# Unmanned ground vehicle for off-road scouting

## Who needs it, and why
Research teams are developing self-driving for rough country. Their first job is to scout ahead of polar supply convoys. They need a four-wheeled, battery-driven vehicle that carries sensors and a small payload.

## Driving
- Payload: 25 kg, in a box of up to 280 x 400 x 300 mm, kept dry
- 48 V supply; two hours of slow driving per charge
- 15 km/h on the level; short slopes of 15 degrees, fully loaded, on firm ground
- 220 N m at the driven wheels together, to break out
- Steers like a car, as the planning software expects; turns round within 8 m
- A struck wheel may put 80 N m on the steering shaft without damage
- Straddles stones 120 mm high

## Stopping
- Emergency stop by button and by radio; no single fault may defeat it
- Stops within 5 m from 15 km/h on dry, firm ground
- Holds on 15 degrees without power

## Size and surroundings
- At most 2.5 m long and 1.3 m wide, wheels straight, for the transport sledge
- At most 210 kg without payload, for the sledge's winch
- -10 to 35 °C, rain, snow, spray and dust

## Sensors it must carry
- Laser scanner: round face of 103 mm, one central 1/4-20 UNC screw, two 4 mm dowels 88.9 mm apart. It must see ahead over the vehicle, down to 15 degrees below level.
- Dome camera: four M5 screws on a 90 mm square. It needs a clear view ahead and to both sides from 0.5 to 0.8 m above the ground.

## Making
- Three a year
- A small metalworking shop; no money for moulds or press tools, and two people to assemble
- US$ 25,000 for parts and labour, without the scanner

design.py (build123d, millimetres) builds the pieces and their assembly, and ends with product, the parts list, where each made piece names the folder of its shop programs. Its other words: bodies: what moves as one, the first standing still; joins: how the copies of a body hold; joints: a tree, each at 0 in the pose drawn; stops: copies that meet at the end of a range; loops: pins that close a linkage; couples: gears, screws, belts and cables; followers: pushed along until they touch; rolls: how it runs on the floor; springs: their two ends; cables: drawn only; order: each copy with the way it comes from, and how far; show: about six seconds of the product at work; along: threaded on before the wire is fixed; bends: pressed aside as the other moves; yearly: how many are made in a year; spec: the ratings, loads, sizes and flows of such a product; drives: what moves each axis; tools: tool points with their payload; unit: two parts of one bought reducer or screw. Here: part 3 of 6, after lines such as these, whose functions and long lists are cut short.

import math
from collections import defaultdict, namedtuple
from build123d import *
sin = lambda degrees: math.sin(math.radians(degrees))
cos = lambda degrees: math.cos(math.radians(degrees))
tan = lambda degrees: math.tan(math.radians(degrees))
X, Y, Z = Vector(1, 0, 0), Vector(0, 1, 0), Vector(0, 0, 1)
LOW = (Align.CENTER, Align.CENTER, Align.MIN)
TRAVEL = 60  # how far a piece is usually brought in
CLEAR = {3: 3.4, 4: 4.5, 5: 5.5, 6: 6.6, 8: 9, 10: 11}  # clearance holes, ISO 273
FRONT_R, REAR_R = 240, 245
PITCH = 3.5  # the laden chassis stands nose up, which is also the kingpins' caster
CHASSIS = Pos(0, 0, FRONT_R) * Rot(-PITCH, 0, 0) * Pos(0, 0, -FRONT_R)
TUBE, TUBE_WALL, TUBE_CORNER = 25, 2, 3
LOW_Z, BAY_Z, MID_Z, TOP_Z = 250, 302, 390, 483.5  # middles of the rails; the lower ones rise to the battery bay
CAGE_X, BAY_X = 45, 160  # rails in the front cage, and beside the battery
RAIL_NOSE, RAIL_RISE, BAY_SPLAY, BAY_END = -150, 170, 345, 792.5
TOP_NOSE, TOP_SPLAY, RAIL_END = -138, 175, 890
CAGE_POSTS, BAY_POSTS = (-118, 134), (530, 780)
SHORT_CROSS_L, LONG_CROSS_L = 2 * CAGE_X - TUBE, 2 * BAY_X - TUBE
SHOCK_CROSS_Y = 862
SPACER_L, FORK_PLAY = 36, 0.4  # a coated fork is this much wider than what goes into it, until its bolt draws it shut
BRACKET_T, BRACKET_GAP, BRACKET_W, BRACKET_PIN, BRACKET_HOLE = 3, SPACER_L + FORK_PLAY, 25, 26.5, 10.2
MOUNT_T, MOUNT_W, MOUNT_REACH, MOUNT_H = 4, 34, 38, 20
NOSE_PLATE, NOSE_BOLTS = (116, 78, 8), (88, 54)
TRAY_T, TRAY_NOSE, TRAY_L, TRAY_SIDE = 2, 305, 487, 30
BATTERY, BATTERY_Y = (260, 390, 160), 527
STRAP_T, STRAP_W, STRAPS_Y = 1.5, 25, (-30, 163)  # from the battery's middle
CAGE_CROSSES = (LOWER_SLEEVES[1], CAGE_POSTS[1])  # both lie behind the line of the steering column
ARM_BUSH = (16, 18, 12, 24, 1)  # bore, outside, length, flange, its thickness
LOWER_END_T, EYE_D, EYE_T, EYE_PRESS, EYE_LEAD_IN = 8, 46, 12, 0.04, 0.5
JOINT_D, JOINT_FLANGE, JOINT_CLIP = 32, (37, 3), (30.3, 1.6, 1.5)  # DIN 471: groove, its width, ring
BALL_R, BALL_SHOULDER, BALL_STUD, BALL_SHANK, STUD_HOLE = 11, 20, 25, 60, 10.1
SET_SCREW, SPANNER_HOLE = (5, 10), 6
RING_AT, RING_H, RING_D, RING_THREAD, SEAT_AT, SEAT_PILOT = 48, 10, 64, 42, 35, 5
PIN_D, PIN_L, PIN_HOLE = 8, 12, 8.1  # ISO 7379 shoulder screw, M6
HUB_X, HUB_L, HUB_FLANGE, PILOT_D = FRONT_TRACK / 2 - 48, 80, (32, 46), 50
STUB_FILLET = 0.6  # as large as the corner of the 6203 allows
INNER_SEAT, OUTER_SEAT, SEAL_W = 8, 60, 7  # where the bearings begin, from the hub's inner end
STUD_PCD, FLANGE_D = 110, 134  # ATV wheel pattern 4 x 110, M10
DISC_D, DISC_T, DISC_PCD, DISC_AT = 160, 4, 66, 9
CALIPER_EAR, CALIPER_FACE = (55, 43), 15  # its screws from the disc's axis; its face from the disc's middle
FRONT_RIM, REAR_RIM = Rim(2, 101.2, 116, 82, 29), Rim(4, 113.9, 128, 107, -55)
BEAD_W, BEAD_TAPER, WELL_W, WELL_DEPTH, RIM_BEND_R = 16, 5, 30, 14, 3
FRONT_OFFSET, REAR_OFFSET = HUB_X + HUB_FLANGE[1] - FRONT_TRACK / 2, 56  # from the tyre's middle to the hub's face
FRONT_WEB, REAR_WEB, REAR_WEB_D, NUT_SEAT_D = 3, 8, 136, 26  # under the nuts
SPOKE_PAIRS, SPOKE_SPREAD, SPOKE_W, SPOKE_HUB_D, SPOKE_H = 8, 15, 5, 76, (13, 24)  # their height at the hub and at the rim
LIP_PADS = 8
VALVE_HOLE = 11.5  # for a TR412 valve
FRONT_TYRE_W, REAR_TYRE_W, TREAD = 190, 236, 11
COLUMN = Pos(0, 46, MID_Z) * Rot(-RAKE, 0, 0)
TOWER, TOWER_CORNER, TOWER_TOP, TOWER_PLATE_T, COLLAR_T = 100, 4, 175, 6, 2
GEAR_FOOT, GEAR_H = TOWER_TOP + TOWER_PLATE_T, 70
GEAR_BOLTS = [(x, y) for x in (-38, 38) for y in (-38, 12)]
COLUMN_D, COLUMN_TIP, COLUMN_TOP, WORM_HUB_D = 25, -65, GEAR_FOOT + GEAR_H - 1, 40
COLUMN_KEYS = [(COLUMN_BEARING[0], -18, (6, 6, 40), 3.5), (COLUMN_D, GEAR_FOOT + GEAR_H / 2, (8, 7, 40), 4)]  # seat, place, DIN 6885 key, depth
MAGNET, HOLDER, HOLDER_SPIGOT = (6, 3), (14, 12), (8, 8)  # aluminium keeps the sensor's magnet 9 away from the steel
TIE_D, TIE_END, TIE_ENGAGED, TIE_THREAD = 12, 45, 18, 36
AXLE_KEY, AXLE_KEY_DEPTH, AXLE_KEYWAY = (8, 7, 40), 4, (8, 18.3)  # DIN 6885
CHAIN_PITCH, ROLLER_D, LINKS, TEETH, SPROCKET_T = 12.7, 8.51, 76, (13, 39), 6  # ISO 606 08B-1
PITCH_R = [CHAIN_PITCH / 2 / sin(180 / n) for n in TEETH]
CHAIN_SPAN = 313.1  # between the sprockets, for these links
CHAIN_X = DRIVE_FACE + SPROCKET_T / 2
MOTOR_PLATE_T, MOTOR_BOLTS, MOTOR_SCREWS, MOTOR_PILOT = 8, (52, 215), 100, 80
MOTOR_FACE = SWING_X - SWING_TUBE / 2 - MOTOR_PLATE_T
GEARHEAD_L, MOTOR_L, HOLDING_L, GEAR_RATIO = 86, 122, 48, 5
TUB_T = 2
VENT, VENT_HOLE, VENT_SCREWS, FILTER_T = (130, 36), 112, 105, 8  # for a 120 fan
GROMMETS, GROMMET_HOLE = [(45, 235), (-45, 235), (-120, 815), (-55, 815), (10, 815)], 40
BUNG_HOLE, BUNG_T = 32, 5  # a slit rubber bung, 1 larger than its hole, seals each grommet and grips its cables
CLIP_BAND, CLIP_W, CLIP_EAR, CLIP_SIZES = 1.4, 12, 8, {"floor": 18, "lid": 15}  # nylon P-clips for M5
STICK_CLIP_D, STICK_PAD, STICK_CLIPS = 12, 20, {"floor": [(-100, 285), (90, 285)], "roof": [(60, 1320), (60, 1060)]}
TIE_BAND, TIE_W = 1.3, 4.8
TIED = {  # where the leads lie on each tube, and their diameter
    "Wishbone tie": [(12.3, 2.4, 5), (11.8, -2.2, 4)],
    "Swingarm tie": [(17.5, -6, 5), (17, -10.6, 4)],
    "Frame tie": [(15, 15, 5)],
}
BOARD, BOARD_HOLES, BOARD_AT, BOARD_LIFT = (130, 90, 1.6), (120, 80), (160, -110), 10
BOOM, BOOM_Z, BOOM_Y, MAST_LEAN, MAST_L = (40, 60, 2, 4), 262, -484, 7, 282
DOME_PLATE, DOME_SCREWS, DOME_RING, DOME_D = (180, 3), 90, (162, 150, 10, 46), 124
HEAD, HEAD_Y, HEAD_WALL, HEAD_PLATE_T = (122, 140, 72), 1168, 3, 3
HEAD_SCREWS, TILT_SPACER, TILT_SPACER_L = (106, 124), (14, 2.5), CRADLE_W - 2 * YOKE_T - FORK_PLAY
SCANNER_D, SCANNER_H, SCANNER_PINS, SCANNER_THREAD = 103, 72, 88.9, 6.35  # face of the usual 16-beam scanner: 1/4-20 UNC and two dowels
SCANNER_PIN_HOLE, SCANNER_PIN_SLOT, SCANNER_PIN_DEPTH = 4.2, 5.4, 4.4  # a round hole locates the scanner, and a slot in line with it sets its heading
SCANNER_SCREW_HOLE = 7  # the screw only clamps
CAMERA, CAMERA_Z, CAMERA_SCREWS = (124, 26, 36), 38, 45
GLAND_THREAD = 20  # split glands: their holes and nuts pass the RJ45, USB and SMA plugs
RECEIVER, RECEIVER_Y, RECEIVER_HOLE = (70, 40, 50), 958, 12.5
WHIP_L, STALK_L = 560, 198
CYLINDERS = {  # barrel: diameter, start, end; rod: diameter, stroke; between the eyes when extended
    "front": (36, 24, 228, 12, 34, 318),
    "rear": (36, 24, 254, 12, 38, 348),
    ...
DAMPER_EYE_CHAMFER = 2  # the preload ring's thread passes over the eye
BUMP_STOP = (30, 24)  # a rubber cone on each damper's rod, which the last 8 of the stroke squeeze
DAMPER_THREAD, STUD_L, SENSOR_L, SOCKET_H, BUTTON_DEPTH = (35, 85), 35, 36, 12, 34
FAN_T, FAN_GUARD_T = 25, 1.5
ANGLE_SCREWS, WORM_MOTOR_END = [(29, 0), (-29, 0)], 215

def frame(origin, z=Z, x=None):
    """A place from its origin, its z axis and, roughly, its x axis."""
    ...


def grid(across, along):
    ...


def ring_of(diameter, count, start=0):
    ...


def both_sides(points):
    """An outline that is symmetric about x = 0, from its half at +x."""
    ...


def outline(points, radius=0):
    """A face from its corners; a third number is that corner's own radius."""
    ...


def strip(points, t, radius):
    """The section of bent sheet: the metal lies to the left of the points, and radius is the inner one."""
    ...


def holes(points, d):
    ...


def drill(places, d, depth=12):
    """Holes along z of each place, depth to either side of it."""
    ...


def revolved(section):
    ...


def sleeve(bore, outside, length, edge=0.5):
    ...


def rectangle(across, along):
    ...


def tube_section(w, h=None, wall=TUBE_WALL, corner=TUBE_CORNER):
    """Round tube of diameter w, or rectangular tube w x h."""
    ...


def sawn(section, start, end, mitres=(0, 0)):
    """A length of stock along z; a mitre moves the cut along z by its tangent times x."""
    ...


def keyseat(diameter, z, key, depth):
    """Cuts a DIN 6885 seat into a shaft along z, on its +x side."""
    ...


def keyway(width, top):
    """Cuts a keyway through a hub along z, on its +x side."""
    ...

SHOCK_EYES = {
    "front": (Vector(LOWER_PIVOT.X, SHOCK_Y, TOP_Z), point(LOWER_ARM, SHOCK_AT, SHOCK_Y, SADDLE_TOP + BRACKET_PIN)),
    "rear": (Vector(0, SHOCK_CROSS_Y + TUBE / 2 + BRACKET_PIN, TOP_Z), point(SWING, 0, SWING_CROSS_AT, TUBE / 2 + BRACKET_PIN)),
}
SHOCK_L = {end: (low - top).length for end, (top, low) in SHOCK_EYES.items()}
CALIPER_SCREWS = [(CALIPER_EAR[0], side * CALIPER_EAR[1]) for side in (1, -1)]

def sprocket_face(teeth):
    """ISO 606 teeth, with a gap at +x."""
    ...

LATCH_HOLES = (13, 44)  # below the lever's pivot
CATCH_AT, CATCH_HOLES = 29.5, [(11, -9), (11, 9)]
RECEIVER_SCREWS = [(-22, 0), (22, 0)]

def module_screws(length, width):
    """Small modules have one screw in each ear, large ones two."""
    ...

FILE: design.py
def make_scanner_housing():
    width, length, height = HEAD
    with BuildPart() as housing:
        with BuildSketch():
            RectangleRounded(width, length, 8)
        extrude(amount=height)
        chamfer(housing.edges().group_by(Axis.Z)[-1], 2)
        with BuildSketch() as hollow:
            Rectangle(width - 2 * HEAD_WALL, length - 2 * HEAD_WALL)
            holes(grid(HEAD_SCREWS[0] + 4, HEAD_SCREWS[1] + 4), 16)  # bosses
            fillet([v for v in hollow.vertices() if abs(abs(v.X) - width / 2 + HEAD_WALL) < 0.01 or abs(abs(v.Y) - length / 2 + HEAD_WALL) < 0.01], 2)
        extrude(amount=height - 2 * HEAD_WALL, mode=Mode.SUBTRACT)
        drill(grid(*HEAD_SCREWS), 3.3, 14)
        drill([(0, 0, height)], SCANNER_SCREW_HOLE)
        with BuildSketch(Plane.XY.offset(height)):  # for the scanner's dowels
            with Locations((-SCANNER_PINS / 2, 0)):
                Circle(SCANNER_PIN_HOLE / 2)
            with Locations((SCANNER_PINS / 2, 0)):
                SlotOverall(SCANNER_PIN_SLOT, SCANNER_PIN_HOLE)
        extrude(amount=-SCANNER_PIN_DEPTH, mode=Mode.SUBTRACT)
        drill([frame((side * CAMERA_SCREWS / 2, -length / 2, CAMERA_Z), Y) for side in (1, -1)], CLEAR[4], 5)
        with BuildSketch(Plane.XZ.offset(length / 2)):  # two air slots above the camera
            with Locations((0, height - 10), (28, height - 10)):
                SlotOverall(26, 5)
        extrude(amount=-HEAD_WALL, mode=Mode.SUBTRACT)
        with BuildSketch(Plane.YZ.offset(width / 2)):  # two ports
            with Locations((-16, 38), (14, 38)):
                RectangleRounded(12, 13, 1)
        extrude(amount=-HEAD_WALL, mode=Mode.SUBTRACT)
    return housing.part


# ======================================================================== Standard parts

CAP_HEADS = {3: (5.5, 2.5), 4: (7, 3), 5: (8.5, 4), 6: (10, 5), 8: (13, 6)}  # diameter, key
BUTTON_HEADS = {4: (7.6, 2.2, 2.5), 5: (9.5, 2.75, 3), 6: (10.5, 3.3, 4), SCANNER_THREAD: (11.1, 3.35, 4), 8: (14, 4.4, 5)}  # diameter, height, key
FLATS = {4: 7, 5: 8, 6: 10, 8: 13, 10: 16, 12: 18, 14: 21, 16: 24, 20: 26, 22: 27}
HEX_HEADS = {4: 2.8, 6: 4, 8: 5.3, 10: 6.4, 14: 8.8}
LOCK_NUTS = {4: (3.2, 5), 5: (4.7, 6.2), 6: (5.2, 7), 8: (6.8, 9.2), 10: (8.4, 11.4), 14: (12.8, 17), 16: (14.8, 19.6)}  # hexagon, in all
WASHERS = {8: (8.4, 16, 1.6), 10: (10.5, 20, 2)}
NUT_FLANGE = (29.9, 2.1)  # DIN 6926 M14


def turned(section):
    """A solid of revolution about z; a third number rounds that corner."""
    with BuildPart() as part:
        with BuildSketch(Plane.XZ):
            add(outline(section))
        revolve(axis=Axis.Z)
    return part.part


def rod(d, start, end, at=Location(), mode=Mode.ADD):
    with Locations(at * Pos(0, 0, (start + end) / 2)):
        Cylinder(d / 2, abs(end - start), mode=mode)


def hexagon(flats, start, end, mode=Mode.ADD):
    extrude(Pos(0, 0, start) * outline(ring_of(flats / cos(30), 6)), end - start, mode=mode)


def block(across, along, start, end, radius=0, at=Location(), mode=Mode.ADD):
    extrude(at * Pos(0, 0, start) * outline(rectangle(across, along), radius), end - start, mode=mode)


def hex_head(flats, height):
    with BuildPart() as head:
        hexagon(flats, 0, height)
        add(revolved([(0, 0), (flats / 2, 0), (flats * 0.6, flats * 0.058), (flats * 0.6, height - flats * 0.058), (flats / 2, height), (0, height)]), mode=Mode.INTERSECT)
    return head.part


def shank(d, length):
    return [(0, -length), (d / 2, -length, 0.5), (d / 2, 0)]


def cap_screw(d, length):
    head, key = CAP_HEADS[d]
    with BuildPart() as screw:
        add(revolved([*shank(d, length), (head / 2, 0), (head / 2, d, d / 10), (0, d)]))
        hexagon(key, 0.45 * d, d, Mode.SUBTRACT)
    return screw.part


def button_screw(d, length):
    head, height, key = BUTTON_HEADS[d]
    with BuildPart() as screw:
        add(turned([(0, -length), (d / 2, -length), (d / 2, 0), (head / 2, 0), (head / 2, 0.2 * height), (0.33 * head, height, 0.6 * height), (0, height)]))
        hexagon(key, 0.4 * height, height, Mode.SUBTRACT)
    return screw.part


def hex_bolt(d, length):
    with BuildPart() as bolt:
        add(hex_head(FLATS[d], HEX_HEADS[d]))
        add(revolved([*shank(d, length), (0, 0)]))
    return bolt.part


def tapping_screw(length):
    with BuildPart() as screw:
        add(turned([(0, -length), (0.4, -length), (2.1, 3.4 - length), (2.1, 0), (4, 0), (4, 3.5, 2), (0, 3.5)]))
        for turn in (0, 90):
            block(4.4, 0.9, 1.6, 3.5, at=Rot(0, 0, turn), mode=Mode.SUBTRACT)
    return screw.part

def lock_nut(d):
    with BuildPart() as nut:
        add(hex_head(FLATS[d], LOCK_NUTS[d][0]))
        rod(0.95 * FLATS[d], 1, LOCK_NUTS[d][1])
        drill([(0, 0)], d, 2 * d)
    return nut.part


def flange_nut(d):
    with BuildPart() as nut:
        add(lock_nut(d))
        add(washer(d, *NUT_FLANGE))
    return nut.part


def thin_nut(d, height=None):
    with BuildPart() as nut:
        add(hex_head(FLATS[d], height or d / 2))
        drill([(0, 0)], d, d)
    return nut.part


def washer(bore, outside, t):
    return sawn(tube_section(outside, wall=(outside - bore) / 2), 0, t)


def wheel_stud():
    return revolved([(0, -3), (8, -3, 0.8), (8, 0), (5, 0), (5, STUD_L, 0.8), (0, STUD_L)])


def threaded_rod(d, length):
    return revolved([*shank(d, length), (0, 0)])


def set_screw(d, length):
    with BuildPart() as screw:
        add(threaded_rod(d, length))
        hexagon(d / 2, -0.6 * d, 0, Mode.SUBTRACT)
    return screw.part


def magnet():
    return revolved([(0, 0), (MAGNET[0] / 2, 0, 0.2), (MAGNET[0] / 2, MAGNET[1], 0.2), (0, MAGNET[1])])


def shoulder_screw(length=PIN_L):
    with BuildPart() as screw:
        add(revolved([*shank(6, 11), (PIN_D / 2, 0), (PIN_D / 2, length), (6.5, length), (6.5, length + 5.5, 0.5), (0, length + 5.5)]))
        hexagon(4, length + 2.2, length + 5.5, Mode.SUBTRACT)
    return screw.part


def standoff():
    with BuildPart() as part:
        hexagon(5.5, 0, BOARD_LIFT)
        rod(3, -6, 0)
        rod(3, BOARD_LIFT - 7, BOARD_LIFT, mode=Mode.SUBTRACT)
    return part.part


def parallel_key(width, height, length):
    """It lies on z = 0, along x."""
    with BuildPart() as key:
        block(length, width, 0, height, width / 2)
    return key.part


def race(bearing):
    return bearing[0] + 0.32 * (bearing[1] - bearing[0])


def inner_ring(bearing):
    return sleeve(bearing[0], race(bearing), bearing[2], STUB_FILLET)


def outer_ring(bearing):
    return sleeve(race(bearing) + 0.4, bearing[1], bearing[2], 0.3)


def flanged_bush(bore, outside, length, flange, t):
    return revolved([(bore / 2, t), (bore / 2, t - length), (outside / 2, t - length, 0.5), (outside / 2, 0), (flange / 2, 0), (flange / 2, t)])


def shaft_seal(shaft, outside):
    r, rim = shaft / 2, outside / 2
    return revolved([(r + 0.8, 0), (rim, 0, 0.4), (rim, SEAL_W, 0.5), (rim - 1.8, SEAL_W), (rim - 1.8, 1.8), (r + 2.6, 1.8), (r + 2.6, 6), (r + 0.8, 6), (r, 5), (r, 4.4), (r + 0.8, 3)])


def circlip(groove, t, width, lug):
    """DIN 472, as it lies in its groove: the ring's width opposite the gap, and the height of its lugs."""
    r = groove / 2
    lugs = [(side * (r - lug / 2) * sin(19), (lug / 2 - r) * cos(19)) for side in (1, -1)]
    with BuildPart() as clip:
        with BuildSketch():
            Circle(r)
            holes([(0, -0.8)], 2 * (r - width + 0.8))
            with Locations(*lugs):
                Circle(lug / 2 - 0.1)
            holes(lugs, 2.5)
            with Locations((0, 2 - r)):
                Rectangle(0.3 * r, 12, mode=Mode.SUBTRACT)
        extrude(amount=t)
    return clip.part


def shaft_circlip():
    """DIN 471, as it lies in its groove."""
    groove, _, t = JOINT_CLIP
    lugs = [(side * 3.8, -groove / 2 - 2.2) for side in (1, -1)]
    with BuildPart() as clip:
        with BuildSketch():
            with Locations((0, 0.7)):
                Circle(groove / 2 + 2.9)
            with Locations(*lugs):
                Circle(2.9)
            holes([(0, 0)], groove)
            holes(lugs, 2.5)
            with Locations((0, -groove / 2)):
                Rectangle(2.4, 12, mode=Mode.SUBTRACT)
        extrude(amount=t)
    return clip.part


def rubber_mount(d, thread, stud, tapped):
    return revolved([*shank(thread, stud), (d / 2, 0), (d / 2, 2), (d / 2 - 1, 3), (d / 2 - 1, MOUNT_H - 3), (d / 2, MOUNT_H - 2), (d / 2, MOUNT_H),
                     (thread / 2, MOUNT_H), (thread / 2, MOUNT_H - tapped), (0, MOUNT_H - tapped)])


def grommet(t):
    """Its tapered lip is pushed through the panel."""
    hole, bore = GROMMET_HOLE / 2, BUNG_HOLE / 2
    return turned([(bore, -t - 2, 0.5), (hole - 0.5, -t - 2), (hole + 2, -t - 0.6), (hole + 2, -t), (hole, -t), (hole, 0), (hole + 4, 0), (hole + 4, 3, 1), (bore, 3, 0.5)])


def gland():
    with BuildPart() as part:
        add(turned([(0, -10), (GLAND_THREAD / 2, -10), (GLAND_THREAD / 2, 0), (12, 0), (12, 11, 3), (6, 11), (5, 15), (0, 15)]))
        hexagon(FLATS[GLAND_THREAD], 0, 5)
        drill([(0, 0)], 6.5, 25)
    return part.part


def p_clip(d):
    """The bundle runs along z, and the clip's legs lie on a panel at -x."""
    foot, ear = d / 2 + CLIP_BAND, d / 2 + CLIP_EAR
    with BuildPart() as clip:
        with BuildSketch():
            Circle(foot)
            add(outline([(-foot, 0), (-foot, -ear - CLIP_W / 2), (2 * CLIP_BAND - foot, -ear - CLIP_W / 2), (2 * CLIP_BAND - foot, 0)]))
            holes([(0, 0)], d)
        extrude(amount=CLIP_W / 2, both=True)
        drill([frame((-foot, -ear, 0), X)], 5.3, 4)
    return clip.part


def adhesive_clip():
    foot = STICK_CLIP_D / 2 + CLIP_BAND
    with BuildPart() as clip:
        rod(2 * foot, -CLIP_W / 2, CLIP_W / 2)
        block(STICK_PAD, STICK_PAD, 0, CLIP_BAND + 0.5, 3, frame((-foot, 0, 0), X))
        drill([(0, 0)], STICK_CLIP_D, STICK_PAD)
    return clip.part


def cable_tie(name, tube, corner):
    """Drawn tight round a tube along z and its leads; a round tube is all corner."""
    corners = grid(tube - 2 * corner, tube - 2 * corner) if tube > 2 * corner else [(0, 0)]
    with BuildPart() as tie:
        for grow, mode in ((TIE_BAND, Mode.ADD), (0, Mode.SUBTRACT)):
            with BuildSketch():
                for x, y, d in [*[(x, y, 2 * corner) for x, y in corners], *TIED[name]]:
                    with Locations((x, y)):
                        Circle(d / 2 + grow)
                make_hull()
            extrude(amount=TIE_W / 2, both=True, mode=mode)
        block(6, 6, 0, 5, 1, frame((0, -tube / 2 - 0.2, 0), -Y))  # its head
    return tie.part


# ======================================================================== Bought running gear

def valve_seat(rim):
    return frame((rim.bead_r - WELL_DEPTH - rim.t, 0, rim.well_z), -X)


def rim_barrel(rim):
    """From each lip: a tapered bead seat and the hump that keeps the bead on it; between them the well over which the tyre is fitted."""
    ledge, floor = rim.bead_r - 3, rim.bead_r - WELL_DEPTH
    seat = [(rim.lip_r, rim.bead_z), (rim.bead_r, rim.bead_z), (rim.bead_r - BEAD_W * tan(BEAD_TAPER), rim.bead_z - BEAD_W), (rim.bead_r + 0.3, rim.bead_z - BEAD_W - 4), (ledge, rim.bead_z - BEAD_W - 10)]
    well = [(ledge, rim.well_z - WELL_W / 2 - 6), (floor, rim.well_z - WELL_W / 2), (floor, rim.well_z + WELL_W / 2), (ledge, rim.well_z + WELL_W / 2 + 6)]
    with BuildPart() as barrel:
        with BuildSketch(Plane.XZ):
            add(strip([(r, -z) for r, z in seat] + well + seat[::-1], rim.t, 1))
        revolve(axis=Axis.Z)
        drill([valve_seat(rim)], VALVE_HOLE, 2 * rim.t)
    return barrel.part


def front_rim():
    with BuildPart() as rim:
        add(rim_barrel(FRONT_RIM))
        with BuildSketch(Plane.XY.offset(FRONT_OFFSET)):
            Circle(FRONT_RIM.bead_r - 4)
            holes([(0, 0)], PILOT_D + 0.5)
            holes(ring_of(STUD_PCD, 4, 45), CLEAR[10])
        extrude(amount=FRONT_WEB)
    return rim.part


def rear_rim():
    hub, barrel, (low, high) = SPOKE_HUB_D / 2 - 2, REAR_RIM.bead_r - 5, SPOKE_H
    spoke = Plane.XZ * outline([(hub, REAR_OFFSET), (barrel, REAR_OFFSET), (barrel, REAR_OFFSET + high), (hub, REAR_OFFSET + low)])
    with BuildPart() as rim:
        add(rim_barrel(REAR_RIM))
        rod(REAR_WEB_D, REAR_OFFSET, REAR_OFFSET + REAR_WEB)
        rod(SPOKE_HUB_D, REAR_OFFSET, REAR_OFFSET + low + 1)
        for side in (1, -1):
            with PolarLocations(0, SPOKE_PAIRS, (360 / SPOKE_PAIRS + side * SPOKE_SPREAD) / 2):
                add(extrude(spoke, SPOKE_W / 2, both=True, mode=Mode.PRIVATE))
        with BuildSketch(Plane.XY.offset(REAR_RIM.bead_z + 1)):  # the raised, padded lip
            Circle(REAR_RIM.lip_r - 3)
            with PolarLocations(REAR_RIM.lip_r - 2, LIP_PADS, 180 / LIP_PADS):
                RectangleRounded(11, 36, 3)
            Circle(REAR_RIM.bead_r + 4, mode=Mode.SUBTRACT)
        extrude(amount=REAR_RIM.t + 2)
        for stud in ring_of(STUD_PCD, 4, 45):
            rod(NUT_SEAT_D, REAR_OFFSET + REAR_WEB, REAR_OFFSET + high, Pos(stud), Mode.SUBTRACT)
            drill([(*stud, REAR_OFFSET)], CLEAR[10])
        drill([(0, 0, REAR_OFFSET)], PILOT_D + 0.2, high)
    return rim.part


def tyre(radius, width, drop, rim, pitches, knobs, bar=None):
    """drop: how far the shoulder lies below the crown.

    knobs: (from, to) across one side and (from, to) in pitches; the other side is half a pitch on. bar: the outline of a slanted lug.
    """
    half, crown, pitch, (_, bead_r, lip_r, bead_z, _) = width / 2, radius - TREAD, 360 / pitches, rim
    whole = lambda points: [*points, *[(p[0], -p[1], *p[2:]) for p in points[::-1]]]
    wall = [(bead_r - BEAD_W * tan(BEAD_TAPER), bead_z - BEAD_W), (bead_r, bead_z, RIM_BEND_R), (lip_r + 2, bead_z), (lip_r + 30, half, 50), (crown - drop, half - 3, 44), (crown, 0.34 * half, 90)]
    lining = [(lip_r + 4, bead_z - 9, 10), (lip_r + 32, half - 6, 44), (crown - drop - 5, half - 9, 38), (crown - 6, 0.34 * half, 84)]
    top = [(crown - drop - 30, half - 4), (crown - drop - 22, half + 1), (radius - drop - 15, half - 2), (radius - 0.9 * drop, half - 15), (radius - 0.42 * drop, 0.56 * half), (radius, 0.16 * half)]
    root = [(crown - drop - 2, half - 6, 41), (crown - 3, 0.34 * half, 87)]
    tread = Plane.XZ * outline(whole(top) + whole(root)[::-1])
    lugs = []
    for side in (1, -1):
        shapes = []
        for z0, z1, start, end in knobs:
            with BuildPart() as knob:
                revolve(tread.rotate(Axis.Z, start * pitch), Axis.Z, (end - start) * pitch)
                block(4 * radius, 4 * radius, min(side * z0, side * z1), max(side * z0, side * z1), mode=Mode.INTERSECT)
            shapes.append(knob.part)
        if bar:
            with BuildPart() as lug:
                extrude(Plane.YZ.offset(crown - 30) * outline([(y, side * z) for y, z in bar]), 60, X)
                split(bisect_by=Plane((radius - 1.5, 0, side * 0.16 * half), z_dir=(cos(drop / 2), 0, side * sin(drop / 2))), keep=Keep.BOTTOM)
                add(turned(whole([(0, half), *root])), mode=Mode.SUBTRACT)
            shapes.append(lug.part)
        lugs += [shape.rotate(Axis.Z, (k + (side < 0) / 2) * pitch) for shape in shapes for k in range(pitches)]
    with BuildPart() as part:
        add([turned(whole(wall) + whole(lining)[::-1]), *lugs])
    return part.part


def front_tyre():
    return tyre(FRONT_R, FRONT_TYRE_W, 32, FRONT_RIM, 15, [(-9, 9, -0.42, -0.16), (62, 100, 0.12, 0.52)], [(-26, 14), (-4, 13), (26, 50), (8, 57), (-12, 38)])


def rear_tyre():
    return tyre(REAR_R, REAR_TYRE_W, 19, REAR_RIM, 20, [(4, 34, -0.22, 0.22), (46, 76, 0.28, 0.72), (86, 125, -0.24, 0.24)])


def tyre_valve(t):
    hole = VALVE_HOLE / 2
    return turned([(0, -t - 4), (8, -t - 4, 1.5), (8, -t), (hole, -t), (hole, 0.3), (7, 0.5), (4, 12), (4, 17), (5, 17), (5, 27, 1.5), (0, 27)])


def ball_housing(thread, female=False):
    """The ball's middle is the origin, the stud leaves along +z and the shank along -x."""
    along = frame((0, 0, 0), -X)
    with BuildPart() as housing:
        add(turned([(0, -14), (16, -14, 5), (16, 5, 1.5), (0, 5)]))
        rod(18, 12, TIE_END if female else 26, along)
        rod(thread, TIE_END - TIE_THREAD + 9, TIE_END, along, Mode.SUBTRACT) if female else rod(thread, 26, 16 + BALL_SHANK, along)
        with Locations((0, 0, 5)):
            Cylinder(17, 10, align=LOW, mode=Mode.SUBTRACT)
        Sphere(BALL_R + 0.05, mode=Mode.SUBTRACT)
    return housing.part


def seated_housing():
    """The ball's middle is the origin, and the stud leaves along +z; its pull draws the flange onto the eye."""
    r, eye, (flange, t), (groove, width, _) = JOINT_D / 2, EYE_T / 2, JOINT_FLANGE, JOINT_CLIP
    with BuildPart() as housing:
        add(revolved([(0, -14), (r - 1, -14, 3), (r - 1, -eye - t), (flange / 2, -eye - t, 0.5), (flange / 2, -eye), (r, -eye), (r, eye), (groove / 2, eye), (groove / 2, eye + width), (r - 0.1, eye + width),
                      (r - 0.1, 10.2, 0.5), (r - 1.5, 10.2), (BALL_R - 0.5, 5), (0, 5)]))
        Sphere(BALL_R + 0.05, mode=Mode.SUBTRACT)
    return housing.part


def ball_stud():
    with BuildPart() as stud:
        Sphere(BALL_R)
        add(revolved([(0, 5), (5.5, 5), (5.5, BALL_SHOULDER), (5, BALL_SHOULDER), (5, BALL_SHOULDER + BALL_STUD, 0.8), (0, BALL_SHOULDER + BALL_STUD)]))
        hexagon(17, BALL_SHOULDER - 5, BALL_SHOULDER)  # a spanner holds it here while the nut clamps it on the lug
    return stud.part


# Whatever telescopes lies along z, with an eye at the origin whose pin runs along y. A rod points back to its barrel.
PIN_WAY, GUIDE_L, PISTON_L = Rot(90, 0, 0), 12, 8
SENSOR_PORT = frame((-26, 0, 43), -X)


def eye(neck, heavy=False):
    if heavy:
        rod(28, -12, 12, PIN_WAY)
        boss, end = ARM_BUSH[0] / 2 + 3, SPACER_L / 2 - 0.2
        add(PIN_WAY * revolved([(0, -end), (boss, -end, DAMPER_EYE_CHAMFER), (boss, end, DAMPER_EYE_CHAMFER), (0, end)]))
        rod(18, 8, neck)
    else:
        rod(16, 0.2 - PIN_L / 2, PIN_L / 2 - 0.2, PIN_WAY)
        block(11, 10, 5, neck, 3)
    drill([PIN_WAY], ARM_BUSH[0] if heavy else PIN_HOLE, 20)


def barrel(d, start, end, rod_d, stroke):
    floor = end - GUIDE_L - stroke - PISTON_L
    add(revolved([(0, start), (d / 2, start, 1.5), (d / 2, end, 1), (rod_d / 2 + 0.05, end), (rod_d / 2 + 0.05, end - GUIDE_L), (d / 2 - 2, end - GUIDE_L), (d / 2 - 2, floor), (0, floor)]))


def piston_rod(kind, heavy=False):
    d, _, end, rod_d, _, extended = CYLINDERS[kind]
    length = extended - end + GUIDE_L
    with BuildPart() as part:
        eye(SEAT_AT if heavy else 18, heavy)
        rod(rod_d, 16, length)
        rod(d - 4.1, length, length + PISTON_L)
        if heavy:
            add(revolved([(0, SEAT_AT - 7), (12, SEAT_AT - 7), (RING_D / 2, SEAT_AT - 3), (RING_D / 2, SEAT_AT), (21, SEAT_AT), (21, SEAT_AT + SEAT_PILOT, 1), (0, SEAT_AT + SEAT_PILOT)]))
    return part.part


def bump_stop():
    (d, height), bore = BUMP_STOP, CYLINDERS["front"][3] / 2
    return revolved([(bore, 0), (d / 2, 0), (d / 2 - 2, height, 2), (bore, height)])


def cylinder_body(kind, heavy=False):
    with BuildPart() as body:
        eye(CYLINDERS[kind][1] + 2, heavy)
        barrel(*CYLINDERS[kind][:5])
        if heavy:
            rod(RING_THREAD, *DAMPER_THREAD)
        if kind == "pot":
            rod(7, 0, 17, frame((0, 0, 34), X))  # its lead leaves here
        if kind == "actuator":
            block(72, 36, 16, 40, 14, Pos(-18, 0, 0))
            rod(34, 40, 125, Pos(-35, 0, 0))
        if kind == "master":
            rod(12, 12, 26, frame((0, 0, 92), Y))
            rod(38, 26, 66, frame((0, 0, 92), Y))
            rod(42, 66, 76, frame((0, 0, 92), Y))
            block(52, 20, 20, 66, 3)  # three outlets, and the sensor's port
            drill([SENSOR_PORT], 10, 10)
    return body.part


def pressure_sensor():
    with BuildPart() as sensor:
        add(turned([(0, -8), (5, -8), (5, 0), (10, 0), (10, 36, 2), (6, 36), (6, 46), (0, 46)]))
        hexagon(22, 0, 8)
    return sensor.part


def caliper():
    """About the disc's middle; it stands at +x and is screwed on from -z."""
    sector = lambda r0, r1, half: outline([(r0 * cos(half), -r0 * sin(half), 2), (r1 * cos(half), -r1 * sin(half), 6), (r1 + 1, 0, 60), (r1 * cos(half), r1 * sin(half), 6), (r0 * cos(half), r0 * sin(half), 2), (r0 + 1, 0)])
    with BuildPart() as part:
        extrude(Pos(0, 0, -CALIPER_FACE - 5) * sector(54, 92, 23), CALIPER_FACE + 22)
        rod(32, -CALIPER_FACE - 12, -CALIPER_FACE, Pos(72, 0))
        with BuildSketch(Plane.XY.offset(-CALIPER_FACE)):
            for x, y in CALIPER_SCREWS:
                add(outline([(x - 10, y * 1.22, 8), (x + 10, y * 1.22, 8), (x + 22, y * 0.4), (x + 2, y * 0.4)]))
            holes(CALIPER_SCREWS, 8)
        extrude(amount=11)
        rod(DISC_D + 5, -DISC_T / 2 - 0.3, DISC_T / 2 + 0.3, mode=Mode.SUBTRACT)
    return part.part


def speed_sensor():
    return revolved([*shank(8, SENSOR_L), (3, 0), (3, 5), (0, 5)])


def worm_gearbox():
    worm = frame((0, 48, GEAR_H / 2), X)
    with BuildPart() as case:
        block(TOWER, 122, 0, GEAR_H, 7, Pos(0, 11))
        rod(68, TOWER / 2, TOWER / 2 + 8, worm)
        add(worm * turned([(0, TOWER / 2 + 8), (40, TOWER / 2 + 8), (40, WORM_MOTOR_END - 8, 8), (14, WORM_MOTOR_END - 8), (14, WORM_MOTOR_END, 2), (0, WORM_MOTOR_END)]))
        drill([(0, 0)], WORM_HUB_D + 0.1, GEAR_H)
        rod(70, 24.9, GEAR_H - 24.9, mode=Mode.SUBTRACT)
        drill(GEAR_BOLTS, CLEAR[6], GEAR_H)
        drill([(x, y, GEAR_H) for x, y in ANGLE_SCREWS], 4, 8)
    return case.part


def worm_wheel_hub():
    with BuildPart() as hub:
        rod(WORM_HUB_D, 1, GEAR_H - 1)
        rod(68, 25, GEAR_H - 25)
        drill([(0, 0)], COLUMN_D + 0.03, GEAR_H)
        keyway(COLUMN_KEYS[1][2][0], COLUMN_D / 2 + 3.3)
    return hub.part


def angle_sensor():
    with BuildPart() as sensor:
        with BuildSketch():
            SlotCenterToCenter(2 * ANGLE_SCREWS[0][0], 14)
            holes(ANGLE_SCREWS, CLEAR[4])
        extrude(amount=3)
        add(turned([(0, 0), (22, 0), (22, 20, 3), (5, 20), (5, 28), (0, 28)]))
        rod(26, 0, COLUMN_TOP + HOLDER[1] - GEAR_FOOT - GEAR_H + 1.5, mode=Mode.SUBTRACT)
    return sensor.part


# The traction drive lies along z, with the gearhead's flange on z = 0 and its shaft toward +z.
SHAFT_D, GEARHEAD_FLANGE, PINION_L = 25, 12.5, 44  # it has the axle's key: 67 MPa on the flank at the holding brake's 80 N m
PINION_AT = CHAIN_X + SPROCKET_T / 2 - PINION_L - MOTOR_FACE
MOTOR_SHAFT_D, MOTOR_D = 19, 120


def gearhead_case():
    with BuildPart() as case:
        block(MOTOR_D, MOTOR_D, -GEARHEAD_FLANGE, 0, 9)
        add(revolved([(0, -GEARHEAD_L), (MOTOR_D / 2, -GEARHEAD_L, 1), (MOTOR_D / 2, 14 - GEARHEAD_L, 1), (50, 14 - GEARHEAD_L), (50, 0), (MOTOR_PILOT / 2, 0),
                      (MOTOR_PILOT / 2, 6, 1), (19, 6), (19, PINION_AT - 3, 1), (0, PINION_AT - 3)]))
        drill(grid(MOTOR_SCREWS, MOTOR_SCREWS), CLEAR[8], 20)
        rod(28.1, -GEARHEAD_L, PINION_AT, mode=Mode.SUBTRACT)
    return case.part


def gearhead_output():
    tip = PINION_AT + PINION_L - 0.5
    with BuildPart() as shaft:
        add(revolved([(0, -40), (14, -40), (14, PINION_AT), (SHAFT_D / 2, PINION_AT), (SHAFT_D / 2, tip, 0.8), (4, tip), (4, tip - 18), (0, tip - 18)]))
        keyseat(SHAFT_D, PINION_AT + PINION_L / 2, AXLE_KEY, AXLE_KEY_DEPTH)
    return shaft.part


def gearhead_input():
    return revolved([(0, -40.2), (14, -40.2), (14, 2 - GEARHEAD_L), (MOTOR_SHAFT_D / 2, 2 - GEARHEAD_L), (MOTOR_SHAFT_D / 2, 30 - GEARHEAD_L), (0, 30 - GEARHEAD_L)])


MOTOR_LEADS = (-70, -GEARHEAD_L - 86)  # the terminal box, at -x: its face, and its place along the motor


def motor_case():
    front, back = -GEARHEAD_L, -GEARHEAD_L - MOTOR_L
    ribs = [(MOTOR_D / 2 - 4 * (k % 4 in (1, 2)), front - 16 - 6 * (k // 2)) for k in range(32)]
    with BuildPart() as case:
        add(revolved([(10, front), (MOTOR_D / 2, front, 1), *ribs, (MOTOR_D / 2, back, 1), (10, back), (10, back + 14), (33, back + 14), (33, front - 14), (10, front - 14)]))
        block(24, 44, MOTOR_LEADS[1] - 32, MOTOR_LEADS[1] + 32, 4, Pos(MOTOR_LEADS[0] + 12, 0))
    return case.part


def motor_rotor():
    front, back, shaft = -GEARHEAD_L, -GEARHEAD_L - MOTOR_L, MOTOR_SHAFT_D / 2
    return revolved([(0, front + 28), (shaft, front + 28, 1), (shaft, front), (9.95, front), (9.95, front - 16), (32.5, front - 16), (32.5, back + 16), (9.95, back + 16), (9.95, back - 30, 1), (0, back - 30)])


def holding_brake():
    face = -GEARHEAD_L - MOTOR_L
    with BuildPart() as brake:
        add(revolved([(10, face), (54, face), (54, face - 16), (58, face - 16), (58, face - HOLDING_L + 2, 4), (0, face - HOLDING_L + 2), (0, face - 32), (10, face - 32)]))
        add(frame((0, 0, face - 24), X + Y) * turned([(0, 56), (4, 56), (4, 100), (8, 104), (8, 130, 6), (0, 130)]))
    return brake.part


def drive_sprocket():
    with BuildPart() as sprocket:
        extrude(Pos(0, 0, PINION_L - SPROCKET_T) * sprocket_face(TEETH[0]), SPROCKET_T, Z)
        rod(39, 0, PINION_L)
        drill([(0, 0)], SHAFT_D + 0.03, PINION_L)
        keyway(AXLE_KEY[0], SHAFT_D / 2 + 3.3)
    return sprocket.part


def chain_pins():
    """The small sprocket is at the origin and the large one on +x; the pins step round clockwise."""
    small, large = PITCH_R
    lean = math.degrees(math.asin((small - large) / CHAIN_SPAN))
    run, wrap = CHAIN_SPAN * cos(lean) / CHAIN_PITCH, TEETH[1] * (0.5 - lean / 180)
    pins = []
    for k in range(LINKS):
        if k < run:
            pins.append(Vector(small * sin(lean), small * cos(lean)) + Vector(cos(lean), -sin(lean)) * k * CHAIN_PITCH)
        elif k < run + wrap:
            pins.append(X * CHAIN_SPAN + Vector(0, large).rotate(Axis.Z, -lean - (k - run) * 360 / TEETH[1]))
        elif k < 2 * run + wrap:
            pins.append(Vector(CHAIN_SPAN + large * sin(lean), -large * cos(lean)) - Vector(cos(lean), sin(lean)) * (k - run - wrap) * CHAIN_PITCH)
        else:
            pins.append(Vector(0, -small).rotate(Axis.Z, lean - (k - 2 * run - wrap) * 360 / TEETH[0]))
    return pins


def chain():
    pins, ends = chain_pins(), [(-CHAIN_PITCH / 2, 0), (CHAIN_PITCH / 2, 0)]
    links = []
    for inside, outside, pin, reach in ((3.9, 5.65, ROLLER_D, 3.9), (5.7, 7.25, 4.45, 8.5)):
        with BuildPart() as link:
            for z in (inside, -outside):
                block(CHAIN_PITCH + 11.8, 11.8, z, z + outside - inside, 5.9)
            for end in ends:
                rod(pin, -reach, reach, Pos(end))
            if pin == ROLLER_D:
                drill(ends, 4.55)
        links.append(link.part.solid())
    return Part([links[k % 2].moved(frame((a + b) / 2, Z, b - a)) for k, (a, b) in enumerate(zip(pins, pins[1:] + pins[:1]))])


# ======================================================================== Bought electrics and fittings

BATTERY_POSTS = [frame((x, BATTERY[1] / 2, BATTERY[2] - z), Y) for x, z in ((-105, 50), (-55, 50), (-80, 80), (-80, 22))]  # plus, minus, and the plugs of its protection circuit and for charging


def battery():
    with BuildPart() as pack:
        block(*BATTERY[:2], 0, BATTERY[2], 10)
        for y in (-60, 110):
            block(90, 36, BATTERY[2] - 22, BATTERY[2], 10, Pos(0, y), Mode.SUBTRACT)  # grips
        for post in BATTERY_POSTS:
            rod(20, 0, 8, post)
        rod(16, 0, 8, Pos(60, 0, 0) * BATTERY_POSTS[3])  # the charging plug's fuse
    return pack.part


def battery_strap():
    """Round the battery and its tray; the battery stands on z = 0."""
    tray, top = BATTERY[0] / 2 + 2.5 * TRAY_T, BATTERY[2]
    hug = lambda t: outline(both_sides([(tray + t, -TRAY_T - t, 2 * TRAY_T + t), (tray + t, TRAY_SIDE), (BATTERY[0] / 2 + t, top + t)]))
    with BuildPart() as strap:
        with BuildSketch(Plane.XZ):
            add(hug(STRAP_T))
            add(hug(0), mode=Mode.SUBTRACT)
        extrude(amount=STRAP_W / 2, both=True)
        block(42, STRAP_W + 8, top, top + 12, 4, Pos(80, 0))  # its buckle
    return strap.part


def sockets(length, width, height, fins, count, *_, upright=True):
    """A module's plugs: along the front of its top, or along its front."""
    row = [(k - (count - 1) / 2) * (length - 4) / count for k in range(count)]
    return [Pos(x, 13 - width / 2, height - 10 * bool(fins)) if upright else frame((x, -width / 2, height / 2), -Y) for x in row]


def module(length, width, height, fins, count, *_, upright=True):
    with BuildPart() as case:
        block(length + 26, width - 8, 0, 3, 4)
        drill(module_screws(length, width), CLEAR[4])
        block(length, width, 0, height - 10 * bool(fins), 4)
        for k in range(fins):
            block(4, width - 32, height - 10, height, at=Pos((k - (fins - 1) / 2) * (length - 14) / (fins - 1), 12))
        for socket in sockets(length, width, height, fins, count, upright=upright):
            block(min(20, (length - 4) / count - 4), 18, 0, SOCKET_H, 3, socket)
    return case.part


def fan():
    with BuildPart() as part:
        block(120, 120, 0, FAN_T, 6)
        drill([(0, 0)], 115.6, FAN_T)
        drill(grid(VENT_SCREWS, VENT_SCREWS), 4.3, FAN_T)
        rod(42, 0, FAN_T - 1)
        for turn in (45, 135):
            block(118, 5, 0, 3, at=Rot(0, 0, turn))
        for k in range(7):
            block(38, 24, -0.6, 0.6, 5, Rot(0, 0, k * 360 / 7) * Pos(36, 0, 14) * Rot(38, 0, 0))
    return part.part


def fan_guard():
    with BuildPart() as guard:
        with BuildSketch():
            for d in range(114, 20, -16):
                Circle(d / 2 + 1)
                Circle(d / 2 - 1, mode=Mode.SUBTRACT)
            for turn in (45, 135):
                Rectangle(VENT_SCREWS / cos(45), 3, rotation=turn)
            with Locations(*grid(VENT_SCREWS, VENT_SCREWS)):
                Circle(5)
            holes(grid(VENT_SCREWS, VENT_SCREWS), CLEAR[4])
        extrude(amount=FAN_GUARD_T)
    return guard.part


def panel_part(top, thread, depth=16):
    """What is held in a round hole by a nut: its section above the panel, and its thread."""
    return turned([(0, -depth), (thread / 2, -depth), (thread / 2, 0), *top])


def breather():
    return panel_part([(14, 0), (14, 4), (10, 4), (10, 14), (18, 14), (18, 25, 5), (0, 25)], 20, 12)


def box_vent():
    return panel_part([(9, 0), (9, 6), (6, 9), (6, 20), (12, 20), (12, 28, 3), (0, 28)], 12, 12)


def push_button():
    return panel_part([(18, 0), (18, 8, 2), (11, 8), (11, 12, 2), (0, 12)], 22, BUTTON_DEPTH)


def stop_button():
    return panel_part([(14.75, 0), (14.75, 11, 1), (9, 11), (9, 20), (20, 20), (20, 39, 9), (0, 39)], 22, BUTTON_DEPTH)


SWITCH_STUDS = [(0, -15), (0, 15)]


def master_switch():
    with BuildPart() as switch:
        add(turned([(0, -TUB_T - 38), (27, -TUB_T - 38, 4), (27, -TUB_T), (11, -TUB_T), (11, 14), (5, 14), (5, -10), (0, -10)]))
        for stud in SWITCH_STUDS:
            rod(14, -TUB_T - 50, -TUB_T - 38, Pos(stud))
        rod(16, -10, -6, mode=Mode.SUBTRACT)  # the key's bayonet: a groove, and the slot that leads to it
        block(3.4, 16, -6, 14, mode=Mode.SUBTRACT)
    return switch.part


def master_switch_key():
    with BuildPart() as key:
        rod(9.9, -10, 18)
        block(15, 3, -9.9, -6.1)
        block(46, 10, 16, 30, 4)
    return key.part


LATCH_PIVOT, BAIL_PIVOT = Vector(0, 0, 10), Vector(-8, 0, 7.4)


def latch_base():
    with BuildPart() as base:
        block(57, 17.6, 0, 1.5, 4, Pos(-22.5, 0))
        for y in (-8.8, 7.3):
            extrude(Plane.XZ.offset(-y) * outline(both_sides([(5.5, 0), (5.5, 15.5, 5)])), 1.5, Y)
        rod(4, -11.2, 11.2, Pos(LATCH_PIVOT) * PIN_WAY)
        drill([(-x, 0) for x in LATCH_HOLES], CLEAR[4], 3)
    return base.part


def latch_lever():
    with BuildPart() as lever:
        with BuildSketch(Plane.XZ):
            add(outline([(7.5, 2.5, 6), (7.5, 18, 7), (-50, 18), (-57, 21), (-57, 19.5), (-48, 15), (-11, 3.5, 4)]))
            holes([(LATCH_PIVOT.X, LATCH_PIVOT.Z)], 4.1)
            holes([(BAIL_PIVOT.X, BAIL_PIVOT.Z)], 3.6)
        extrude(amount=10.5, both=True)
        block(120, 18, 0, 16.5, at=Pos(-10, 0), mode=Mode.SUBTRACT)
        block(20, 18, 0, 20, at=Pos(7, 0), mode=Mode.SUBTRACT)
        block(40, 8.4, 0, 20, 4, Pos(-sum(LATCH_HOLES) / 2, 0), Mode.SUBTRACT)
    return lever.part


def latch_bail():
    back, end, z = BAIL_PIVOT.X, CATCH_AT + 1.75, BAIL_PIVOT.Z
    with BuildPart() as bail:
        with BuildLine():
            path = FilletPolyline((back, -9, z), (back, -13.25, z), (end, -13.25, z), (end, 13.25, z), (back, 13.25, z), (back, 9, z), radius=2.4)
        with BuildSketch(Plane((back, -9, z), z_dir=Y)):
            Circle(1.75)
        sweep(path=path)
    return bail.part


def catch_plate():
    with BuildPart() as catch:
        block(16.5, 30, 0, 1.5, 2, Pos(8.5, 0))
        with BuildSketch(Plane.XZ):
            add(outline([(-1.5, 0, 1.4), (3, 0), (3, 1.5), (0, 1.5), (0, 12, 2.5), (3, 12), (3, 13.5), (-1.5, 13.5, 4)]))
        extrude(amount=7.75, both=True)
        block(16, 6, 0, BAIL_PIVOT.Z - 1.75, at=Pos(8, 0))  # the bail rides on this rib
        drill(CATCH_HOLES, CLEAR[4], 3)
    return catch.part


def dome_camera():
    foot, top = DOME_RING[2:]
    with BuildPart() as part:
        rod(DOME_RING[1], 0, foot)
        rod(DOME_D, foot, top + 6)
        with Locations((0, 0, top + 6)):
            Sphere(DOME_D / 2, 0, 90, align=LOW)
        drill(grid(DOME_SCREWS, DOME_SCREWS), 5, 9)
    return part.part


def dome_ring():
    wide, narrow, foot, top = DOME_RING
    return turned([(DOME_D / 2, foot), (wide / 2, foot, 1), (narrow / 2, top, 4), (DOME_D / 2, top)])


SCANNER_BAND, SCANNER_LEAD = (19, 58), frame((0, 0, 10), (-cos(45), -sin(45), 0))

def scanner_body():
    r, (low, high) = SCANNER_D / 2, SCANNER_BAND
    with BuildPart() as body:
        add(turned([(SCANNER_THREAD / 2, 0), (r, 0, 1), (r, low), (r - 4, low), (r - 4, high), (r, high), (r, SCANNER_H - 1, 4), (0, SCANNER_H), (0, 7.5), (SCANNER_THREAD / 2, 7.5)]))
        for side in (1, -1):
            rod(4, -4, 0, Pos(side * SCANNER_PINS / 2, 0))
        rod(11, r - 3, r + 10, SCANNER_LEAD)
        drill([frame((r * cos(turn), r * sin(turn), low / 2), (cos(turn), sin(turn), 0)) for turn in (-20, 0)], 5, 1.5)  # two sunk screws
    return body.part


def scanner_window():
    return sawn(tube_section(SCANNER_D - 2, wall=3), *SCANNER_BAND)


def camera():
    """Its back lies on z = 0."""
    width, depth, height = CAMERA
    with BuildPart() as bar:
        block(width, height, 0, depth, height / 2 - 2)
        chamfer(bar.edges().group_by(Axis.Z)[-1], 2)
        block(width - 12, height - 12, depth - 1, depth, height / 2 - 7, mode=Mode.SUBTRACT)
        for x, d in ((-47, 12), (47, 12), (-14, 9), (16, 14)):
            rod(d, depth - 4, depth, Pos(x, 0), Mode.SUBTRACT)
        drill([(side * CAMERA_SCREWS / 2, 0) for side in (1, -1)], 4, 7)
    return bar.part


def plumb_antenna(foot, thread, depth, section):
    """Its ball foot is set so that it stands plumb."""
    with BuildPart() as antenna:
        add(panel_part([(foot / 2, 0), (foot / 2, 14, 3), (0, 14)], thread, depth))
        add(Pos(0, 0, 10) * Rot(PITCH, 0, 0) * turned([(0, 0), *section]))
    return antenna.part


def whip_antenna():
    return plumb_antenna(24, 16, 14, [(8.5, 0), (8.5, 50), (7, 56), (5.5, 320), (4.5, 326), (3.5, WHIP_L - 10, 3), (0, WHIP_L - 10)])


def satellite_antenna():
    return plumb_antenna(18, 8, 10, [(6.5, 0), (6, 24), (3, 30), (3, STALK_L - 26), (25, STALK_L - 17), (25, STALK_L - 13, 2), (0, STALK_L - 10)])


def hinged_antenna():
    """Set at 45 degrees toward +x."""
    with BuildPart() as antenna:
        add(panel_part([(6.5, 0), (6.5, 44), (0, 44)], 6, 9))
        rod(14, -5, 5, Pos(0, 0, 46) * PIN_WAY)
        add(Pos(0, 0, 46) * Rot(0, 45, 0) * turned([(0, 0), (4.5, 0), (6, 12), (5, 96, 4), (0, 96)]))
    return antenna.part


def receiver():
    width, length, height = RECEIVER
    with BuildPart() as case:
        block(width, length, 0, height, 4)
        fillet(case.edges().group_by(Axis.Z)[-1], 3)
        block(width + 2, length + 2, height - 20, height - 19, mode=Mode.SUBTRACT)  # the seam of its lid
        block(width - 2, length - 2, height - 20, height - 19, 3)
        drill(RECEIVER_SCREWS, 4, 9)
    return case.part


# ======================================================================== Where every copy stands, in the order of assembly

PLACES, BODIES = defaultdict(list), defaultdict(list)
JOINS, JOINTS, LOOPS, COILS, BENDS, ORDER = [], [], [], [], [], []
OVER = Rot(180, 0, 0)
listed = lambda vector: [round(v, 4) for v in vector]


class Stage:
    """Steps of the assembly on one body. Places are given in base, for the left side; side -1 mirrors them."""

    def __init__(self, body, base=Location(), side=1, steps=None):
        self.body, self.base, self.side, self.steps = body, base, side, [] if steps is None else steps

    def at(self, base=Location(), body=None, side=None):
        """The same run of steps, from another base or on another body."""
        return Stage(body or self.body, self.base * base, side or self.side, self.steps)

    def aside(self, base=Location(), body=None):
        """A group that is built on the bench."""
        return Stage(body or self.body, self.base * base, self.side)

    def sides(self):
        return [self.at(side=side) for side in (1, -1)]

    def place(self, at, flat=False):
        """A mirrored copy is symmetric about its own XZ plane, or about its XY plane if it is flat."""
        plane = Plane(self.base * at)
        image = lambda v: Vector(self.side * v.X, v.Y, v.Z)
        return CHASSIS * frame(image(plane.origin), image(plane.z_dir) * (self.side if flat else 1), image(plane.x_dir))

    def spot(self, at):
        return listed(self.place(at if isinstance(at, Location) else Pos(*at)).position)

    def way(self, direction):
        return listed(Plane(self.place(frame((0, 0, 0), direction))).z_dir)

    def copy(self, name, at=Location(), flat=False, **joins):
        PLACES[name].append(self.place(at, flat))
        copy = f"{name}-{len(PLACES[name])}"
        BODIES[self.body].append(copy)
        for how, others in joins.items():
            JOINS.extend([copy, other, how] for other in ([others] if isinstance(others, str) else others))
        return copy

    def step(self, copies, way, travel=TRAVEL):
        path = {"path": [[v * move.length for v in self.way(move)] for move in way]} if isinstance(way, list) else {"from": self.way(way), "travel": travel}
        self.steps.append({"put": copies, **(path if self.steps else {})})

    def put(self, name, at=Location(), way=None, travel=TRAVEL, flat=False, **joins):
        """It comes from way, or along its own z."""
        copy = self.copy(name, at, flat, **joins)
        self.step([copy], way or Plane(at).z_dir, travel)
        return copy

    def screws(self, name, places, travel=TRAVEL):
        copies = [self.copy(name, at) for at in places]
        self.step(copies, Plane(places[0]).z_dir, travel)
        return copies

    def bolt(self, screw, places, grip, travel=25):
        """Screws with a lock nut behind each."""
        self.screws(screw, places, max(TRAVEL, grip + 30))
        self.screws("Lock nut " + screw.split()[-1].split("x")[0], [at * Pos(0, 0, -grip) * OVER for at in places], travel)

    def fit(self, group, name, way, travel=TRAVEL):
        name = f"{name} {sum(step.get('group', '').startswith(name) for step in ORDER) + 1}"
        ORDER.insert(sum("group" in step for step in ORDER), {"group": name, "steps": group.steps})
        self.step(["@" + name], way, travel)

    def joint(self, kind, on, moves, at, axis, span=None, **more):
        axis = [v * (self.side if kind == "hinge" else 1) for v in self.way(axis)]
        JOINTS.append({"name": moves, "type": kind, "on": on, "moves": moves, "at": self.spot(at), "axis": axis, **({"range": span} if span else {}), **more})

    def loop(self, first, second, at, axis=None):
        LOOPS.append({"between": [first, second], "at": self.spot(at), **({"axis": self.way(axis)} if axis else {"type": "ball"})})


def lifted(points, z):
    return [Pos(x, y, z) for x, y in points]


def swing(pivot, axis, fixed, moving, length):
    """How far a lever turns away from a fixed point until its own point is this far from it."""
    a, b = [(p - pivot) - axis * (p - pivot).dot(axis) for p in (fixed, moving)]
    return math.degrees(math.acos((a.length**2 + b.length**2 - length**2) / (2 * a.length * b.length))) - a.get_angle(b)


def spring_travel(end, pivot, axis):
    """From the damper's rebound stop to its bump stop."""
    stroke, extended = CYLINDERS[end][4:]
    return [round(-swing(pivot, axis, *SHOCK_EYES[end], length), 1) for length in (extended, extended - stroke)]


def telescope(stage, name, kind, body, ends, pin, between):
    """A barrel and its rod between two bodies, with their joints. Returns the two copies."""
    (top, low), (stroke, extended) = ends, CYLINDERS[kind][4:]
    length, across = (low - top).length, pin.cross(low - top)
    copies = [stage.at(body=body).copy(name, frame(top, low - top, across)), stage.at(body=body + " rod").copy(name + " rod", frame(low, top - low, across))]
    stage.joint("hinge", between[0], body, top, pin)
    stage.joint("slide", body, body + " rod", low, low - top, [round(extended - stroke - length, 2), round(extended - length, 2)])
    stage.loop(body + " rod", between[1], low, pin)
    return copies


def pivot_bolt(stage, at, way):
    stage.bolt("Hexagon bolt M10x55", [frame(Vector(at) + way * (BRACKET_GAP / 2 + BRACKET_T), way)], BRACKET_GAP + 2 * BRACKET_T)


def coil_over(stage, end, body, arm, pin, way):
    top, low = SHOCK_EYES[end]
    shock, along = stage.aside(body=body), frame(top, low - top)
    damper = telescope(shock, end.capitalize() + " damper", end, body, (top, low), pin, ("frame", arm))
    bumper = shock.at(body=body + " rod").copy(end.capitalize() + " bump stop", frame(low, top - low) * Pos(0, 0, SEAT_AT + SEAT_PILOT))
    shock.step([*damper, bumper], Z)
    BENDS.append([bumper, damper[0]])
    spring = shock.at(body="frame").put(end.capitalize() + " spring", along * Pos(0, 0, RING_AT + RING_H), top - low, 300)
    shock.put("Preload ring", along * Pos(0, 0, RING_AT), top - low)
    shock.put("Set screw M5x10", along * frame((RING_THREAD / 2 + SET_SCREW[1], 0, RING_AT + RING_H / 2), X))
    COILS.append({"copy": spring, "from": [body, stage.spot(along * Pos(0, 0, RING_AT + RING_H))], "to": [body + " rod", stage.spot(along * Pos(0, 0, SHOCK_L[end] - SEAT_AT))]})
    for eye_at, on in ((top, "frame"), (low, arm)):
        shock.at(body=on).put("Pivot spacer", frame(eye_at - pin * (SPACER_L / 2), pin))
    stage.fit(shock, end + " shock", way)
    pivot_bolt(stage, top, pin)


def pinned(stage, name, kind, body, ends, pin, between, way=None, screw="Shoulder screw", seat=0):
    """A light cylinder on two shoulder screws, whose heads lie toward pin."""
    copies = telescope(stage, name, kind, body, ends, pin, between)
    stage.step(copies, way or pin)
    for end, on in zip(ends, between):
        stage.at(body=on).put(screw, frame(end - pin * (PIN_L / 2 + seat), pin))
    return copies


def bearing(stage, number, at, inner, outer, way=None, pressed=None):
    rings = [stage.at(body=inner).copy(f"Bearing {number} inner ring", at), stage.at(body=outer).copy(f"Bearing {number} outer ring", at, press=pressed or [])]
    stage.step(rings, way or Plane(at).z_dir)


# Every screw that has no lock nut goes in with thread locker. Bought bushes, seals and knurled studs are oversize as sold, and are drawn to their seats
shop = Stage("frame", steps=ORDER)
left, right = shop.sides()

# ---- The frame
rails = {(LOW_Z, 1): shop.put("Left lower rail", Pos(CAGE_X, RAIL_NOSE, LOW_Z))}


def cross_tubes(rail, name, length, z, places):
    return [shop.put(name, frame((-length / 2, y, z), X), -X, weld=rail) for y in places]


crosses = cross_tubes(rails[LOW_Z, 1], "Short cross tube", SHORT_CROSS_L, LOW_Z, CAGE_CROSSES) + cross_tubes(rails[LOW_Z, 1], "Long cross tube", LONG_CROSS_L, BAY_Z, BAY_POSTS)
rails[LOW_Z, -1] = shop.put("Right lower rail", Pos(-CAGE_X, RAIL_NOSE, LOW_Z), -X, weld=crosses)
tray = shop.put("Battery tray", Pos(0, BATTERY_Y, BAY_Z + TUBE / 2), weld=[*crosses[-2:], *rails.values()])
for way in (1, -1):  # the battery's end stops
    shop.put("Short cross tube", frame((-SHORT_CROSS_L / 2, BATTERY_Y + way * (BATTERY[1] + TUBE + 2) / 2, BAY_Z + TUBE + TRAY_T), X), Z, weld=tray)
posts = {s.side: [s.put(name, Pos(x, y, z + TUBE / 2), weld=rails[LOW_Z, s.side])
                  for name, x, z, places in (("Cage post", CAGE_X, LOW_Z, CAGE_POSTS), ("Bay post", BAY_X, BAY_Z, BAY_POSTS)) for y in places] for s in (left, right)}
rails[TOP_Z, 1] = left.put("Top rail", Pos(CAGE_X, TOP_NOSE, TOP_Z), flat=True, weld=posts[1])
crosses = cross_tubes(rails[TOP_Z, 1], "Short cross tube", SHORT_CROSS_L, TOP_Z, [TOP_NOSE + TUBE / 2]) + cross_tubes(rails[TOP_Z, 1], "Shock beam", LONG_CROSS_L, TOP_Z, [SHOCK_CROSS_Y])
rails[TOP_Z, -1] = right.put("Top rail", Pos(CAGE_X, TOP_NOSE, TOP_Z), flat=True, weld=crosses + posts[-1])
shop.put("Pivot bracket", frame((0, SHOCK_CROSS_Y + TUBE / 2, TOP_Z), Y), weld=crosses[-1])
nose = shop.put("Nose plate", frame((0, RAIL_NOSE - NOSE_PLATE[2] / 2, BOOM_Z), -Y), weld=[rails[LOW_Z, 1], rails[LOW_Z, -1]])
column = shop.at(COLUMN)
